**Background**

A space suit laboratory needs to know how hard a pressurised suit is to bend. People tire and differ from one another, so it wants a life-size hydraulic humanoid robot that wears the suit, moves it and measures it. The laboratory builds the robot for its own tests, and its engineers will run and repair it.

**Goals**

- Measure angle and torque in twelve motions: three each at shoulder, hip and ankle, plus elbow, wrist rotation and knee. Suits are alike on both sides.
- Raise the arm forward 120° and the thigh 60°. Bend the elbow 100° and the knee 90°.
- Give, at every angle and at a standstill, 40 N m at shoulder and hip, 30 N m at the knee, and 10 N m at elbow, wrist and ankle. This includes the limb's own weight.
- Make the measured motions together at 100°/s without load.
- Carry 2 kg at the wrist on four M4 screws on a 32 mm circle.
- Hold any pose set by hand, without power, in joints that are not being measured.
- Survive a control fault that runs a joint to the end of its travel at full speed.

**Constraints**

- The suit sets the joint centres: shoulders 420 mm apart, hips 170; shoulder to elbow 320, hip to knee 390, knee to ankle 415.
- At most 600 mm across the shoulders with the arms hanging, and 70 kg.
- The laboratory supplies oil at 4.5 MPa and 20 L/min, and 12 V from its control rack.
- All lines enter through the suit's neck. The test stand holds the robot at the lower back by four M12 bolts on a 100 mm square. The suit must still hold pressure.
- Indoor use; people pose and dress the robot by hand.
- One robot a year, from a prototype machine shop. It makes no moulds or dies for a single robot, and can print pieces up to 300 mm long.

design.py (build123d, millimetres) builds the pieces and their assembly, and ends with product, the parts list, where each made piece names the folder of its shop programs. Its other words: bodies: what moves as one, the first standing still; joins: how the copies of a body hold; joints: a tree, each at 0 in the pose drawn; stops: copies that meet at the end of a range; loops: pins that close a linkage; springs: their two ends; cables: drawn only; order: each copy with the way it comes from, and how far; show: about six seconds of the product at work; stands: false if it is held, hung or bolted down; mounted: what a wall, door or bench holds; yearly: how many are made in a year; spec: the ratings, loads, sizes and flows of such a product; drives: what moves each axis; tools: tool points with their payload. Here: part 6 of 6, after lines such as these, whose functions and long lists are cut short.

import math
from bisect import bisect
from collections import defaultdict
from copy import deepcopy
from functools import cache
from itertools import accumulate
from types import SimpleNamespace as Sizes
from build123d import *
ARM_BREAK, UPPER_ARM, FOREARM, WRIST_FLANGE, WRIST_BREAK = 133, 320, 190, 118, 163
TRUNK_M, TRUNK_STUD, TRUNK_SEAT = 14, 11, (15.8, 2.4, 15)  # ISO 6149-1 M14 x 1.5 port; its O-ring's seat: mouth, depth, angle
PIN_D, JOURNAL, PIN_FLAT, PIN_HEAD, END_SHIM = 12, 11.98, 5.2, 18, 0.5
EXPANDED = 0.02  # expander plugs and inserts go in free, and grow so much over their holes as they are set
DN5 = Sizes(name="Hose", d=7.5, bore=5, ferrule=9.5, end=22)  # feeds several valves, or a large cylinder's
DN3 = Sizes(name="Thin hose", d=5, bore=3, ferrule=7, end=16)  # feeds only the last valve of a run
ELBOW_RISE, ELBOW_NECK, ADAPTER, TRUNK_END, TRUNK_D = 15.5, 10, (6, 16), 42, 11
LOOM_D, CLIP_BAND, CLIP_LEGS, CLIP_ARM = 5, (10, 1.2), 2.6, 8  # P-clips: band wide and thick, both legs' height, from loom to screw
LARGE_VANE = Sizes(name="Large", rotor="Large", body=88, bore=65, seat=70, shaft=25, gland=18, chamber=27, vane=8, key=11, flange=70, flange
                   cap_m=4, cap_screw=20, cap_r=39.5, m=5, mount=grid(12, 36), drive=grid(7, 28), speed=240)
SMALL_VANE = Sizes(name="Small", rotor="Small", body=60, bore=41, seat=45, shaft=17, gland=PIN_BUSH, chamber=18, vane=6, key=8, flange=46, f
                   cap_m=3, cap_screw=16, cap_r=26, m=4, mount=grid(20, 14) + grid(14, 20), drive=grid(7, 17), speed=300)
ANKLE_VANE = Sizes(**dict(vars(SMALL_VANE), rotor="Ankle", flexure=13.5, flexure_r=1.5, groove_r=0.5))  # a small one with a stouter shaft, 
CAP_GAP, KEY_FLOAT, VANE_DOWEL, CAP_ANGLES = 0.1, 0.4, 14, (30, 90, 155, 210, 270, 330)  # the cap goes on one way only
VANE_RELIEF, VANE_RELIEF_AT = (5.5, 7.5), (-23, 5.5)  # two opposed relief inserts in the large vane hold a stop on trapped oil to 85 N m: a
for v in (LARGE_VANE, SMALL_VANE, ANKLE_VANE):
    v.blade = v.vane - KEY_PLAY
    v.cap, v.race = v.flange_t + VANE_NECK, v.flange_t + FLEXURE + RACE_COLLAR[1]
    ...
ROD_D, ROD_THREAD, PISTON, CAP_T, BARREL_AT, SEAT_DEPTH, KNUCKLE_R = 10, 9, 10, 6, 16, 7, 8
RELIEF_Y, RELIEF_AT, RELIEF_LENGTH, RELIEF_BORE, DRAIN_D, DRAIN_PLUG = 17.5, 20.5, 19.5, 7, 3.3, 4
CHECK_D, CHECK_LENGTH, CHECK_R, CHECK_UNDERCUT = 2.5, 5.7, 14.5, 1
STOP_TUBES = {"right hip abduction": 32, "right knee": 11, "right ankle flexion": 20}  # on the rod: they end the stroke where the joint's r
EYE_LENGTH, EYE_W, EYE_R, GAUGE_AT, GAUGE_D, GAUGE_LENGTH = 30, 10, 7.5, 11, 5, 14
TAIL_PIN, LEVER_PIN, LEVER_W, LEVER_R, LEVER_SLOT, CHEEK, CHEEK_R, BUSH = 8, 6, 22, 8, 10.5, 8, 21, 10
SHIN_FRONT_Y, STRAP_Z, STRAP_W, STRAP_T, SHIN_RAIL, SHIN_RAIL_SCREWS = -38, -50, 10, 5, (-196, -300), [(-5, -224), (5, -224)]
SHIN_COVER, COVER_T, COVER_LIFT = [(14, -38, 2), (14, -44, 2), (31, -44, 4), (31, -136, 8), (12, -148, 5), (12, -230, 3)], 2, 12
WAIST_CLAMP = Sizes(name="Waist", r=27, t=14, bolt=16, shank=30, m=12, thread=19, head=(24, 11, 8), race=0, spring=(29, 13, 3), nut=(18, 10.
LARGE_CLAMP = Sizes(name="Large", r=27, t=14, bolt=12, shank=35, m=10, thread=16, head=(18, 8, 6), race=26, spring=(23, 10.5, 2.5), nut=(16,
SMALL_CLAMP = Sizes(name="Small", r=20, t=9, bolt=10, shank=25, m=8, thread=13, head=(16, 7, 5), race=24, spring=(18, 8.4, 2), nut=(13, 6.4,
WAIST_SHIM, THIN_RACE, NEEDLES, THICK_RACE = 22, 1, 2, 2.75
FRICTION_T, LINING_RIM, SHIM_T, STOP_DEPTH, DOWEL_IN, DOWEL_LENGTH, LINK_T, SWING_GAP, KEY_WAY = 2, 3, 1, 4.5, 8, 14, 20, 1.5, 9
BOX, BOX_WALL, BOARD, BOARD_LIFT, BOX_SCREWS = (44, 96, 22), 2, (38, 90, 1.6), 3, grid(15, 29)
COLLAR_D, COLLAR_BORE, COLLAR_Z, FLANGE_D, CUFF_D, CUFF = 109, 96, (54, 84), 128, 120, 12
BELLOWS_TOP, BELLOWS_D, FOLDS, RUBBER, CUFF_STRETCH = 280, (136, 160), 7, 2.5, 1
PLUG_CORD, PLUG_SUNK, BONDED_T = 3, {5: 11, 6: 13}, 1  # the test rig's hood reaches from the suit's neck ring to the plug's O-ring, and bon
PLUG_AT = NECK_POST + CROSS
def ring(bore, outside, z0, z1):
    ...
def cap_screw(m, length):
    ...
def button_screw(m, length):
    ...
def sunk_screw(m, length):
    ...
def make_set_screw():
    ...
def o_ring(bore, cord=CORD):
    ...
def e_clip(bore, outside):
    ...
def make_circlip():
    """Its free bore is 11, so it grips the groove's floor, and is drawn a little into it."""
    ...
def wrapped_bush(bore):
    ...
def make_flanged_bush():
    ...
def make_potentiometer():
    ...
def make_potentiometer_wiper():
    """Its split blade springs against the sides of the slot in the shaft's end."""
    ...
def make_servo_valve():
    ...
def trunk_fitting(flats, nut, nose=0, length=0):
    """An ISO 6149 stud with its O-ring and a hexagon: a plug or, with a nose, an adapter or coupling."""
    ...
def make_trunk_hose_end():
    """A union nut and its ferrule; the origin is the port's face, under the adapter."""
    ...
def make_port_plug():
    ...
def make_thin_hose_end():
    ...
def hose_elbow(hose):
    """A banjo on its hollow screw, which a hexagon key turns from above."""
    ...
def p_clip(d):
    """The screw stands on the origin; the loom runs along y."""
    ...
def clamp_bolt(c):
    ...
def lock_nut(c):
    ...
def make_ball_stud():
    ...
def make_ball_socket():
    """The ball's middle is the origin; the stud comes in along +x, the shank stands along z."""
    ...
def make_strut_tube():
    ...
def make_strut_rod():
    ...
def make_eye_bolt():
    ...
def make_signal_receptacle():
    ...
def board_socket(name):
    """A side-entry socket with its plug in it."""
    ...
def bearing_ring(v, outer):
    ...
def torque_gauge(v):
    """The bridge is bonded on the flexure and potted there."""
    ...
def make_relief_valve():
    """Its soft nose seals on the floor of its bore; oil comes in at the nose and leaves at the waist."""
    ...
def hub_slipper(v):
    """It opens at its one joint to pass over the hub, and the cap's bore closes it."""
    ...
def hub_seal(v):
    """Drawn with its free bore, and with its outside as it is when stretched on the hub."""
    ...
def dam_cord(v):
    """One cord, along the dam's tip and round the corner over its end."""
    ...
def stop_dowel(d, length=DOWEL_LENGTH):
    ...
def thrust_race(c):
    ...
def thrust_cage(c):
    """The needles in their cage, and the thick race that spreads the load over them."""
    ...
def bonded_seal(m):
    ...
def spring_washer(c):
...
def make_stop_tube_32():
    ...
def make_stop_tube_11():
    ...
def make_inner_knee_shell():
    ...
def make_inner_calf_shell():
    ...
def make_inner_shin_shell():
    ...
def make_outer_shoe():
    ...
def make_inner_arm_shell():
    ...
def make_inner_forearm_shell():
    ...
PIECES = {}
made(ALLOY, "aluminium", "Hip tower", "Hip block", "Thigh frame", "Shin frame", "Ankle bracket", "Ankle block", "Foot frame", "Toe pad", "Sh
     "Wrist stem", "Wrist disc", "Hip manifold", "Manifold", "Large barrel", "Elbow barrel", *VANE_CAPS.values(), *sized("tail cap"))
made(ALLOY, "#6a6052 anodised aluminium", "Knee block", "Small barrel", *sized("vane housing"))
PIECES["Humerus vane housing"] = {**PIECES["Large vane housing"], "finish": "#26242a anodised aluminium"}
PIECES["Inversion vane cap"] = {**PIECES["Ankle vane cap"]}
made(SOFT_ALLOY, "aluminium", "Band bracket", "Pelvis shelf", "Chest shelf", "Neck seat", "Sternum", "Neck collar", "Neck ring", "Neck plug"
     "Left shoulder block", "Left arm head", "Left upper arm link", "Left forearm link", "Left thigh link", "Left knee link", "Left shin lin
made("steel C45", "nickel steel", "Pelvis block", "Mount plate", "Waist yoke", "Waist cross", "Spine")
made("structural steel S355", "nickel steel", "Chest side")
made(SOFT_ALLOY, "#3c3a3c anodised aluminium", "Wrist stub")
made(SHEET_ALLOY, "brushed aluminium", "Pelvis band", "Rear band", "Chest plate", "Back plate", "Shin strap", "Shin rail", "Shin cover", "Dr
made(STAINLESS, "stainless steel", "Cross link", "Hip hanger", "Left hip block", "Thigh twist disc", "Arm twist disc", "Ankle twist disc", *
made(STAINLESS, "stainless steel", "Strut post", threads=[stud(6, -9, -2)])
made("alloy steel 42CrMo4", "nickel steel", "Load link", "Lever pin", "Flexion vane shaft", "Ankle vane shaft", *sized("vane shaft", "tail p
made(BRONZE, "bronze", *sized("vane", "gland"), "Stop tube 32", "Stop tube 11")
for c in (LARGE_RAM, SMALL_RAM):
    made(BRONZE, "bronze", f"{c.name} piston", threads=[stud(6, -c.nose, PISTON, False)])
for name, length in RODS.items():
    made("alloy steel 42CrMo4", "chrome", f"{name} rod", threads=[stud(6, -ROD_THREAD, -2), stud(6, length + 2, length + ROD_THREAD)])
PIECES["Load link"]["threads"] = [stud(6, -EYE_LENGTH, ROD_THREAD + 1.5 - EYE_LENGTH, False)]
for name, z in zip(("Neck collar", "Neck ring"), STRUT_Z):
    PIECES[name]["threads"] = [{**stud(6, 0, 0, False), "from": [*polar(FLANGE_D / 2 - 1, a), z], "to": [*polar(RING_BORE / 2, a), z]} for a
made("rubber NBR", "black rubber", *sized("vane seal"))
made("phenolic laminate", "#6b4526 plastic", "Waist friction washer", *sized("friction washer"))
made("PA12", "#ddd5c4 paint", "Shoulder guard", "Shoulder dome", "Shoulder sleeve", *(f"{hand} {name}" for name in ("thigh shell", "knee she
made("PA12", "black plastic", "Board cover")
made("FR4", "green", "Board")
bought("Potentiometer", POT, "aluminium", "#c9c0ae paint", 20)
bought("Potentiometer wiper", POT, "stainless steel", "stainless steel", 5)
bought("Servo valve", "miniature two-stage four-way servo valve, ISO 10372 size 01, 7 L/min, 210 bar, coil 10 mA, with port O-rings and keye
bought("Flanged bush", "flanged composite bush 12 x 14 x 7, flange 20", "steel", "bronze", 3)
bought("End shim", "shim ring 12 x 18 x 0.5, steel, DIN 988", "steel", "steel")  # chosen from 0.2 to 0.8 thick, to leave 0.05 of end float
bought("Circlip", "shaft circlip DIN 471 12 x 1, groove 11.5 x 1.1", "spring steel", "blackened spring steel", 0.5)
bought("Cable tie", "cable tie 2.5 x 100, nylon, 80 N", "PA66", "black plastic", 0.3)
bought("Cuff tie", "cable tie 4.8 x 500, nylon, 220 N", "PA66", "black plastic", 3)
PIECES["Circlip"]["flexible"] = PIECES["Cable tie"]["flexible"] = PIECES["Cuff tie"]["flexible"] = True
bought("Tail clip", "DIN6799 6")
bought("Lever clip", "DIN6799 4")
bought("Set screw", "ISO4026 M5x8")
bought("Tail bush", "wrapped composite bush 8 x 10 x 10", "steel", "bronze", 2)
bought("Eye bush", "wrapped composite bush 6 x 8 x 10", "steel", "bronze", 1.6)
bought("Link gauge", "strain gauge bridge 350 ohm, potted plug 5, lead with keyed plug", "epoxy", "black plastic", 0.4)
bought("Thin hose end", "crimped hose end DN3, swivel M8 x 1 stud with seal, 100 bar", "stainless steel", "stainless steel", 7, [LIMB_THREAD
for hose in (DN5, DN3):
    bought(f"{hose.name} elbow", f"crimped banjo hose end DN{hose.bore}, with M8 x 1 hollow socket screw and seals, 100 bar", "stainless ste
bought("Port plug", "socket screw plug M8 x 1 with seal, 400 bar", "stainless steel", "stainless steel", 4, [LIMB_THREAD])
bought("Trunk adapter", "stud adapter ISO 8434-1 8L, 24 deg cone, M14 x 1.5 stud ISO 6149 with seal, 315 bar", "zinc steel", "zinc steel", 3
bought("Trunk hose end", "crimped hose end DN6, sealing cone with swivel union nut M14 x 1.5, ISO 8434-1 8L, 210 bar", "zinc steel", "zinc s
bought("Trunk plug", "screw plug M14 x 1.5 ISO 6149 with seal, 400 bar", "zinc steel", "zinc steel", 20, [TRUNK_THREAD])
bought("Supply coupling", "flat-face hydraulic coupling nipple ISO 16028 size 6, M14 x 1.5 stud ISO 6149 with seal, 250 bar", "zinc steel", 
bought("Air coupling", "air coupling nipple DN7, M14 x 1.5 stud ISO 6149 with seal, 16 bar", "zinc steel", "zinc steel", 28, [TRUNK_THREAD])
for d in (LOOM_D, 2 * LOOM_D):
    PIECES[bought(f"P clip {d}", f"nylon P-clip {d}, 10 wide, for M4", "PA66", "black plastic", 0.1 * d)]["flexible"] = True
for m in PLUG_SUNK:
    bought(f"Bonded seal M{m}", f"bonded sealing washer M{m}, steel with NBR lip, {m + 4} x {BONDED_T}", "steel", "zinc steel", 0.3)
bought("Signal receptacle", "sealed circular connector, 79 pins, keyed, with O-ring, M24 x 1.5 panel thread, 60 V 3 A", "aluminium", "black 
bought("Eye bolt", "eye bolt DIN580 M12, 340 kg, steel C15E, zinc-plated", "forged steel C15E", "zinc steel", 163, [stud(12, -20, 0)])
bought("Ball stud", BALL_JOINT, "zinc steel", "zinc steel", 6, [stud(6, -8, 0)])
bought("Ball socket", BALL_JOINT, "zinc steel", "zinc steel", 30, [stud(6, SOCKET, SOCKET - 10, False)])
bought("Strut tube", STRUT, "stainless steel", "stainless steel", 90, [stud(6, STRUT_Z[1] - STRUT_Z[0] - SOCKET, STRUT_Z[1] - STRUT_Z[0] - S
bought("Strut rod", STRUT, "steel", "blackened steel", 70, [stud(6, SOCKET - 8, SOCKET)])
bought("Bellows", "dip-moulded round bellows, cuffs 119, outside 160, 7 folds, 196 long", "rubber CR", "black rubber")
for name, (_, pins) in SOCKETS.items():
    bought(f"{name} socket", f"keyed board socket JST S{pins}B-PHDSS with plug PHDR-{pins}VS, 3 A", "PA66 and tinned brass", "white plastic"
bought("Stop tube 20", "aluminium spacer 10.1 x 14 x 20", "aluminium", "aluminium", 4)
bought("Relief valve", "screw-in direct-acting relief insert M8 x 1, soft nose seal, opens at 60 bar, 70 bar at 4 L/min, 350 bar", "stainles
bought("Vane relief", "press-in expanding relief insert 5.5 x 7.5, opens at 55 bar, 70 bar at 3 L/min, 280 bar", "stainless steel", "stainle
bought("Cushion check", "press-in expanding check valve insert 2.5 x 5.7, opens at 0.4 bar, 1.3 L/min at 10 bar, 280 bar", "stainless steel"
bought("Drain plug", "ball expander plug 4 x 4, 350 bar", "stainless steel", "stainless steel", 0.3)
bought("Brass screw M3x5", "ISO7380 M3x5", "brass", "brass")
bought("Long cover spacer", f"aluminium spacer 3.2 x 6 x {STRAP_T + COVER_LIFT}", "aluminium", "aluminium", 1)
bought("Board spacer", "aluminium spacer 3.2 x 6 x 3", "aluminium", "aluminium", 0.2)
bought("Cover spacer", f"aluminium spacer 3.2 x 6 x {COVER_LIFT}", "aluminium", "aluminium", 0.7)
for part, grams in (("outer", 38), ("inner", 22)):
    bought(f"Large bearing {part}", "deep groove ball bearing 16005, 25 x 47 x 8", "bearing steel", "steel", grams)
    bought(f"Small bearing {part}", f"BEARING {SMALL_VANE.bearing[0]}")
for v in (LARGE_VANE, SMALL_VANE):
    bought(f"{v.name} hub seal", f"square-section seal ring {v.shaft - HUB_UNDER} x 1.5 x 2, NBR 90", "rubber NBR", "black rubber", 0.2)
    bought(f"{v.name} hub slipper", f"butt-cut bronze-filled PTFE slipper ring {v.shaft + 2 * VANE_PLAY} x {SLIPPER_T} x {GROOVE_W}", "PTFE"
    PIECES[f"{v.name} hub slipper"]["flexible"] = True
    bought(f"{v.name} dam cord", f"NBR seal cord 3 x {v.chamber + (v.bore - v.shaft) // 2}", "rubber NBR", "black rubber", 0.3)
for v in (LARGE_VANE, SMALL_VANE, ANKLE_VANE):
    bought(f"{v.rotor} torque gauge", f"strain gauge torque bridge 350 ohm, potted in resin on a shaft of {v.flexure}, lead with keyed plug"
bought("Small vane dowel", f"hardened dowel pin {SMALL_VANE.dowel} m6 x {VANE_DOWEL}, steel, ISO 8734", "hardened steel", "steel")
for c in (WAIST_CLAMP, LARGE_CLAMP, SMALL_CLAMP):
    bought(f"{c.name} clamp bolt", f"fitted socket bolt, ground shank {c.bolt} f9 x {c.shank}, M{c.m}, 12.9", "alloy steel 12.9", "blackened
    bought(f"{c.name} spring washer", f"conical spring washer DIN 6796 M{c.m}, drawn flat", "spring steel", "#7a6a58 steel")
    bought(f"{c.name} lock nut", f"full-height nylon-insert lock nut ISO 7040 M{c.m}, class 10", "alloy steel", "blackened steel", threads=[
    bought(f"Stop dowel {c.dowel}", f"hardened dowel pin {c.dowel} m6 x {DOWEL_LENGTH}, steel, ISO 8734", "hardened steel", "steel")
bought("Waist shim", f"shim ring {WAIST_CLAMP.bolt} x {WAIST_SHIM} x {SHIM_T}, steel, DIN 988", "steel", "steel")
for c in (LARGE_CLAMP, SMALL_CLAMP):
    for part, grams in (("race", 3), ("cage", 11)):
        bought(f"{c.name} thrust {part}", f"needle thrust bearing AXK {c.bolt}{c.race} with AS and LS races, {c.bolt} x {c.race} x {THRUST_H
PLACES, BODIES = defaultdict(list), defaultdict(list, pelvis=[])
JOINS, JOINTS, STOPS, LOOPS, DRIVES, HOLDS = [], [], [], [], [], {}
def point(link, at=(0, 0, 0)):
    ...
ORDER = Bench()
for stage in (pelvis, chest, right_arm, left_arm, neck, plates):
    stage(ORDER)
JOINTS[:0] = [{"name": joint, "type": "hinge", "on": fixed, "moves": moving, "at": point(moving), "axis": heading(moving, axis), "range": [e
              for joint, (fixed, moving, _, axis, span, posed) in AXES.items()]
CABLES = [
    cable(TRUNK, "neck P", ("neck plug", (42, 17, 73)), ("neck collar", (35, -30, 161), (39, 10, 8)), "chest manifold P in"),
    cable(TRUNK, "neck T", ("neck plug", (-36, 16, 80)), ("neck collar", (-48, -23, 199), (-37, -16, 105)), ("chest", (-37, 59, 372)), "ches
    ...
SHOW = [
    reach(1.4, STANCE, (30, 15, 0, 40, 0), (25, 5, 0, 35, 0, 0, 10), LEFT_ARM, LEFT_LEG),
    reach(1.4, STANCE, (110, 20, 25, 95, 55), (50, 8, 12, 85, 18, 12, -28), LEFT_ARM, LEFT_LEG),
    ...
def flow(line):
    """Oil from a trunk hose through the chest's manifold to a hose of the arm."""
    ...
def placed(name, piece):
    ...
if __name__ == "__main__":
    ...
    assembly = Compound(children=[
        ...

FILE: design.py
        *placed("Inner knee shell", make_inner_knee_shell()),  # Inner knee shell
        *placed("Outer calf shell", make_outer_calf_shell()),  # Outer calf shell
        *placed("Inner calf shell", make_inner_calf_shell()),  # Inner calf shell
        *placed("Outer shin shell", make_outer_shin_shell()),  # Outer shin shell
        *placed("Inner shin shell", make_inner_shin_shell()),  # Inner shin shell
        *placed("Outer shoe", make_outer_shoe()),  # Outer shoe
        *placed("Inner shoe", make_inner_shoe()),  # Inner shoe
        *placed("Outer arm shell", make_outer_arm_shell()),  # Outer arm shell
        *placed("Inner arm shell", make_inner_arm_shell()),  # Inner arm shell
        *placed("Outer forearm shell", make_outer_forearm_shell()),  # Outer forearm shell
        *placed("Inner forearm shell", make_inner_forearm_shell()),  # Inner forearm shell
        *placed("Board cover", make_board_cover()),  # Board cover
        *placed("Board", make_board()),  # Board
        *placed("Potentiometer", make_potentiometer()),  # Potentiometer
        *placed("Potentiometer wiper", make_potentiometer_wiper()),  # Potentiometer wiper
        *placed("Servo valve", make_servo_valve()),  # Servo valve
        *placed("Flanged bush", make_flanged_bush()),  # Flanged bush
        *placed("End shim", ring(PIN_D + 0.1, PIN_HEAD, 0, END_SHIM)),  # End shim
        *placed("Circlip", make_circlip()),  # Circlip
        *placed("Cable tie", make_cable_tie()),  # Cable tie
        *placed("Cuff tie", make_cuff_tie()),  # Cuff tie
        *placed("Tail clip", e_clip(6, 12)),  # Tail clip
        *placed("Lever clip", e_clip(4, 9)),  # Lever clip
        *placed("Set screw", make_set_screw()),  # Set screw
        *placed("Tail bush", wrapped_bush(TAIL_PIN)),  # Tail bush
        *placed("Eye bush", wrapped_bush(LEVER_PIN)),  # Eye bush
        *placed("Link gauge", ring(0, GAUGE_D - 0.1, -GAUGE_LENGTH / 2, GAUGE_LENGTH / 2)),  # Link gauge
        *placed("Thin hose end", make_thin_hose_end()),  # Thin hose end
        *placed("Hose elbow", hose_elbow(DN5)),  # Hose elbow
        *placed("Thin hose elbow", hose_elbow(DN3)),  # Thin hose elbow
        *placed("Port plug", make_port_plug()),  # Port plug
        *placed("Trunk adapter", trunk_fitting(19, ADAPTER[0], TRUNK_M, ADAPTER[1])),  # Trunk adapter
        *placed("Trunk hose end", make_trunk_hose_end()),  # Trunk hose end
        *placed("Trunk plug", trunk_fitting(19, 5)),  # Trunk plug
        *placed("Supply coupling", trunk_fitting(19, 14, 16, 34)),  # Supply coupling
        *placed("Air coupling", trunk_fitting(19, 6, 10, 26)),  # Air coupling
        *placed("P clip 5", p_clip(LOOM_D)),  # P clip 5
        *placed("P clip 10", p_clip(2 * LOOM_D)),  # P clip 10
        *placed("Bonded seal M5", bonded_seal(5)),  # Bonded seal M5
        *placed("Bonded seal M6", bonded_seal(6)),  # Bonded seal M6
        *placed("Signal receptacle", make_signal_receptacle()),  # Signal receptacle
        *placed("Eye bolt", make_eye_bolt()),  # Eye bolt
        *placed("Ball stud", make_ball_stud()),  # Ball stud
        *placed("Ball socket", make_ball_socket()),  # Ball socket
        *placed("Strut tube", make_strut_tube()),  # Strut tube
        *placed("Strut rod", make_strut_rod()),  # Strut rod
        *placed("Bellows", make_bellows()),  # Bellows
        *placed("Trunk socket", board_socket("Trunk")),  # Trunk socket
        *placed("Limb socket", board_socket("Limb")),  # Limb socket
        *placed("Stop tube 32", make_stop_tube_32()),  # Stop tube 32
        *placed("Stop tube 11", make_stop_tube_11()),  # Stop tube 11
        *placed("Stop tube 20", ring(ROD_D + 0.1, 14, 0, STOP_TUBES["right ankle flexion"])),  # Stop tube 20
        *placed("Relief valve", make_relief_valve()),  # Relief valve
        *placed("Vane relief", ring(0, VANE_RELIEF[0] + EXPANDED, -VANE_RELIEF[1], 0)),  # Vane relief
        *placed("Cushion check", ring(0, CHECK_D + EXPANDED, -CHECK_LENGTH, 0)),  # Cushion check
        *placed("Drain plug", ring(0, DRAIN_PLUG + EXPANDED, -DRAIN_PLUG, 0)),  # Drain plug
        *placed("Long cover spacer", ring(3.2, 6, -STRAP_T, COVER_LIFT)),  # Long cover spacer
        *placed("Cover spacer", ring(3.2, 6, 0, COVER_LIFT)),  # Cover spacer
        *placed("Board spacer", ring(3.2, 6, 0, BOARD_LIFT)),  # Board spacer
        *placed("Large bearing outer", bearing_ring(LARGE_VANE, outer=True)),  # Large bearing outer
        *placed("Large bearing inner", bearing_ring(LARGE_VANE, outer=False)),  # Large bearing inner
        *placed("Large torque gauge", torque_gauge(LARGE_VANE)),  # Large torque gauge
        *placed("Large dam cord", dam_cord(LARGE_VANE)),  # Large dam cord
        *placed("Large hub seal", hub_seal(LARGE_VANE)),  # Large hub seal
        *placed("Large hub slipper", hub_slipper(LARGE_VANE)),  # Large hub slipper
        *placed("Small bearing outer", bearing_ring(SMALL_VANE, outer=True)),  # Small bearing outer
        *placed("Small bearing inner", bearing_ring(SMALL_VANE, outer=False)),  # Small bearing inner
        *placed("Small torque gauge", torque_gauge(SMALL_VANE)),  # Small torque gauge
        *placed("Ankle torque gauge", torque_gauge(ANKLE_VANE)),  # Ankle torque gauge
        *placed("Small dam cord", dam_cord(SMALL_VANE)),  # Small dam cord
        *placed("Small hub seal", hub_seal(SMALL_VANE)),  # Small hub seal
        *placed("Small hub slipper", hub_slipper(SMALL_VANE)),  # Small hub slipper
        *placed("Small vane dowel", stop_dowel(SMALL_VANE.dowel, VANE_DOWEL)),  # Small vane dowel
        *placed("Waist clamp bolt", clamp_bolt(WAIST_CLAMP)),  # Waist clamp bolt

        *placed("Waist shim", ring(WAIST_CLAMP.bolt + 0.1, WAIST_SHIM, 0, SHIM_T)),  # Waist shim
        *placed("Waist spring washer", spring_washer(WAIST_CLAMP)),  # Waist spring washer
        *placed("Waist lock nut", lock_nut(WAIST_CLAMP)),  # Waist lock nut
        *placed("Stop dowel 6", stop_dowel(LARGE_CLAMP.dowel)),  # Stop dowel 6
        *placed("Large clamp bolt", clamp_bolt(LARGE_CLAMP)),  # Large clamp bolt
        *placed("Large thrust race", thrust_race(LARGE_CLAMP)),  # Large thrust race
        *placed("Large thrust cage", thrust_cage(LARGE_CLAMP)),  # Large thrust cage
        *placed("Large spring washer", spring_washer(LARGE_CLAMP)),  # Large spring washer
        *placed("Large lock nut", lock_nut(LARGE_CLAMP)),  # Large lock nut
        *placed("Small clamp bolt", clamp_bolt(SMALL_CLAMP)),  # Small clamp bolt
        *placed("Small thrust race", thrust_race(SMALL_CLAMP)),  # Small thrust race
        *placed("Small thrust cage", thrust_cage(SMALL_CLAMP)),  # Small thrust cage
        *placed("Small spring washer", spring_washer(SMALL_CLAMP)),  # Small spring washer
        *placed("Small lock nut", lock_nut(SMALL_CLAMP)),  # Small lock nut
        *placed("Stop dowel 5", stop_dowel(SMALL_CLAMP.dowel)),  # Stop dowel 5
        *placed("Brass screw M3x5", button_screw(3, 5)),  # Brass screw M3x5
        *placed("Button screw M3x8", button_screw(3, 8)),  # Button screw M3x8
        *placed("Button screw M3x10", button_screw(3, 10)),  # Button screw M3x10
        *placed("Button screw M3x12", button_screw(3, 12)),  # Button screw M3x12
        *placed("Cap screw M3x12", cap_screw(3, 12)),  # Cap screw M3x12
        *placed("Cap screw M3x16", cap_screw(3, 16)),  # Cap screw M3x16
        *placed("Cap screw M3x20", cap_screw(3, 20)),  # Cap screw M3x20
        *placed("Cap screw M3x25", cap_screw(3, 25)),  # Cap screw M3x25
        *placed("Cap screw M4x10", cap_screw(4, 10)),  # Cap screw M4x10
        *placed("Cap screw M4x16", cap_screw(4, 16)),  # Cap screw M4x16
        *placed("Cap screw M4x20", cap_screw(4, 20)),  # Cap screw M4x20
        *placed("Cap screw M4x25", cap_screw(4, 25)),  # Cap screw M4x25
        *placed("Cap screw M4x30", cap_screw(4, 30)),  # Cap screw M4x30
        *placed("Cap screw M4x40", cap_screw(4, 40)),  # Cap screw M4x40
        *placed("Cap screw M5x16", cap_screw(5, 16)),  # Cap screw M5x16
        *placed("Cap screw M5x20", cap_screw(5, 20)),  # Cap screw M5x20
        *placed("Cap screw M5x25", cap_screw(5, 25)),  # Cap screw M5x25
        *placed("Cap screw M5x30", cap_screw(5, 30)),  # Cap screw M5x30
        *placed("Cap screw M6x8", cap_screw(6, 8)),  # Cap screw M6x8
        *placed("Cap screw M6x20", cap_screw(6, 20)),  # Cap screw M6x20
        *placed("Cap screw M6x30", cap_screw(6, 30)),  # Cap screw M6x30
        *placed("Cap screw M8x20", cap_screw(8, 20)),  # Cap screw M8x20
        *placed("Cap screw M8x30", cap_screw(8, 30)),  # Cap screw M8x30
        *placed("Countersunk screw M3x10", sunk_screw(3, 10)),  # Countersunk screw M3x10
        *placed("Countersunk screw M4x10", sunk_screw(4, 10)),  # Countersunk screw M4x10
        *placed("Countersunk screw M5x16", sunk_screw(5, 16)),  # Countersunk screw M5x16
        *placed("O ring 9.5", o_ring(9.5)),  # O ring 9.5
        *placed("O ring 11.5", o_ring(11.5)),  # O ring 11.5
        *placed("O ring 13", o_ring(13)),  # O ring 13
        *placed("O ring 14.5", o_ring(14.5)),  # O ring 14.5
        *placed("O ring 15.5", o_ring(15.5)),  # O ring 15.5
        *placed("O ring 17.5", o_ring(17.5)),  # O ring 17.5
        *placed("O ring 21", o_ring(21)),  # O ring 21
        *placed("O ring 22.5", o_ring(22.5)),  # O ring 22.5
        *placed("O ring 26.5", o_ring(26.5)),  # O ring 26.5
        *placed("O ring 34.5", o_ring(34.5)),  # O ring 34.5
        *placed("O ring 42.5", o_ring(42.5)),  # O ring 42.5
        *placed("O ring 67.5", o_ring(67.5)),  # O ring 67.5
        *placed("O ring 141", o_ring(141, PLUG_CORD)),  # O ring 141
    ])

product = {
    "name": "Hydraulic humanoid (space suit tester)",
    "yearly": 1,
    "pieces": PIECES,
    "bodies": BODIES,
    "joins": JOINS,
    "joints": JOINTS,
    "stops": STOPS,
    "loops": LOOPS,
    "springs": [{"copy": "Bellows-1", "from": ["neck collar", point("neck collar", (0, 0, COLLAR_Z[1]))], "to": ["neck plug", point("neck plug", (0, 0, BELLOWS_TOP - PLUG_AT))]}],
    "drives": DRIVES,
    "tools": [{"on": "Wrist disc-1", "at": point("right wrist", (0, 0, WRIST_FLANGE - FOREARM)), "payload_kg": 2}],
    "cables": CABLES,
    "order": ORDER,
    "show": SHOW,
    "stands": False,
    "mounted": ["Mount plate-1"],  # on the test rig's stand, whose arm is sealed in a blank that takes the place of the suit's back hatch
    "spec": {"grams": 60000, "volts": 12, "flows": [flow("P"), flow("T")]},
}
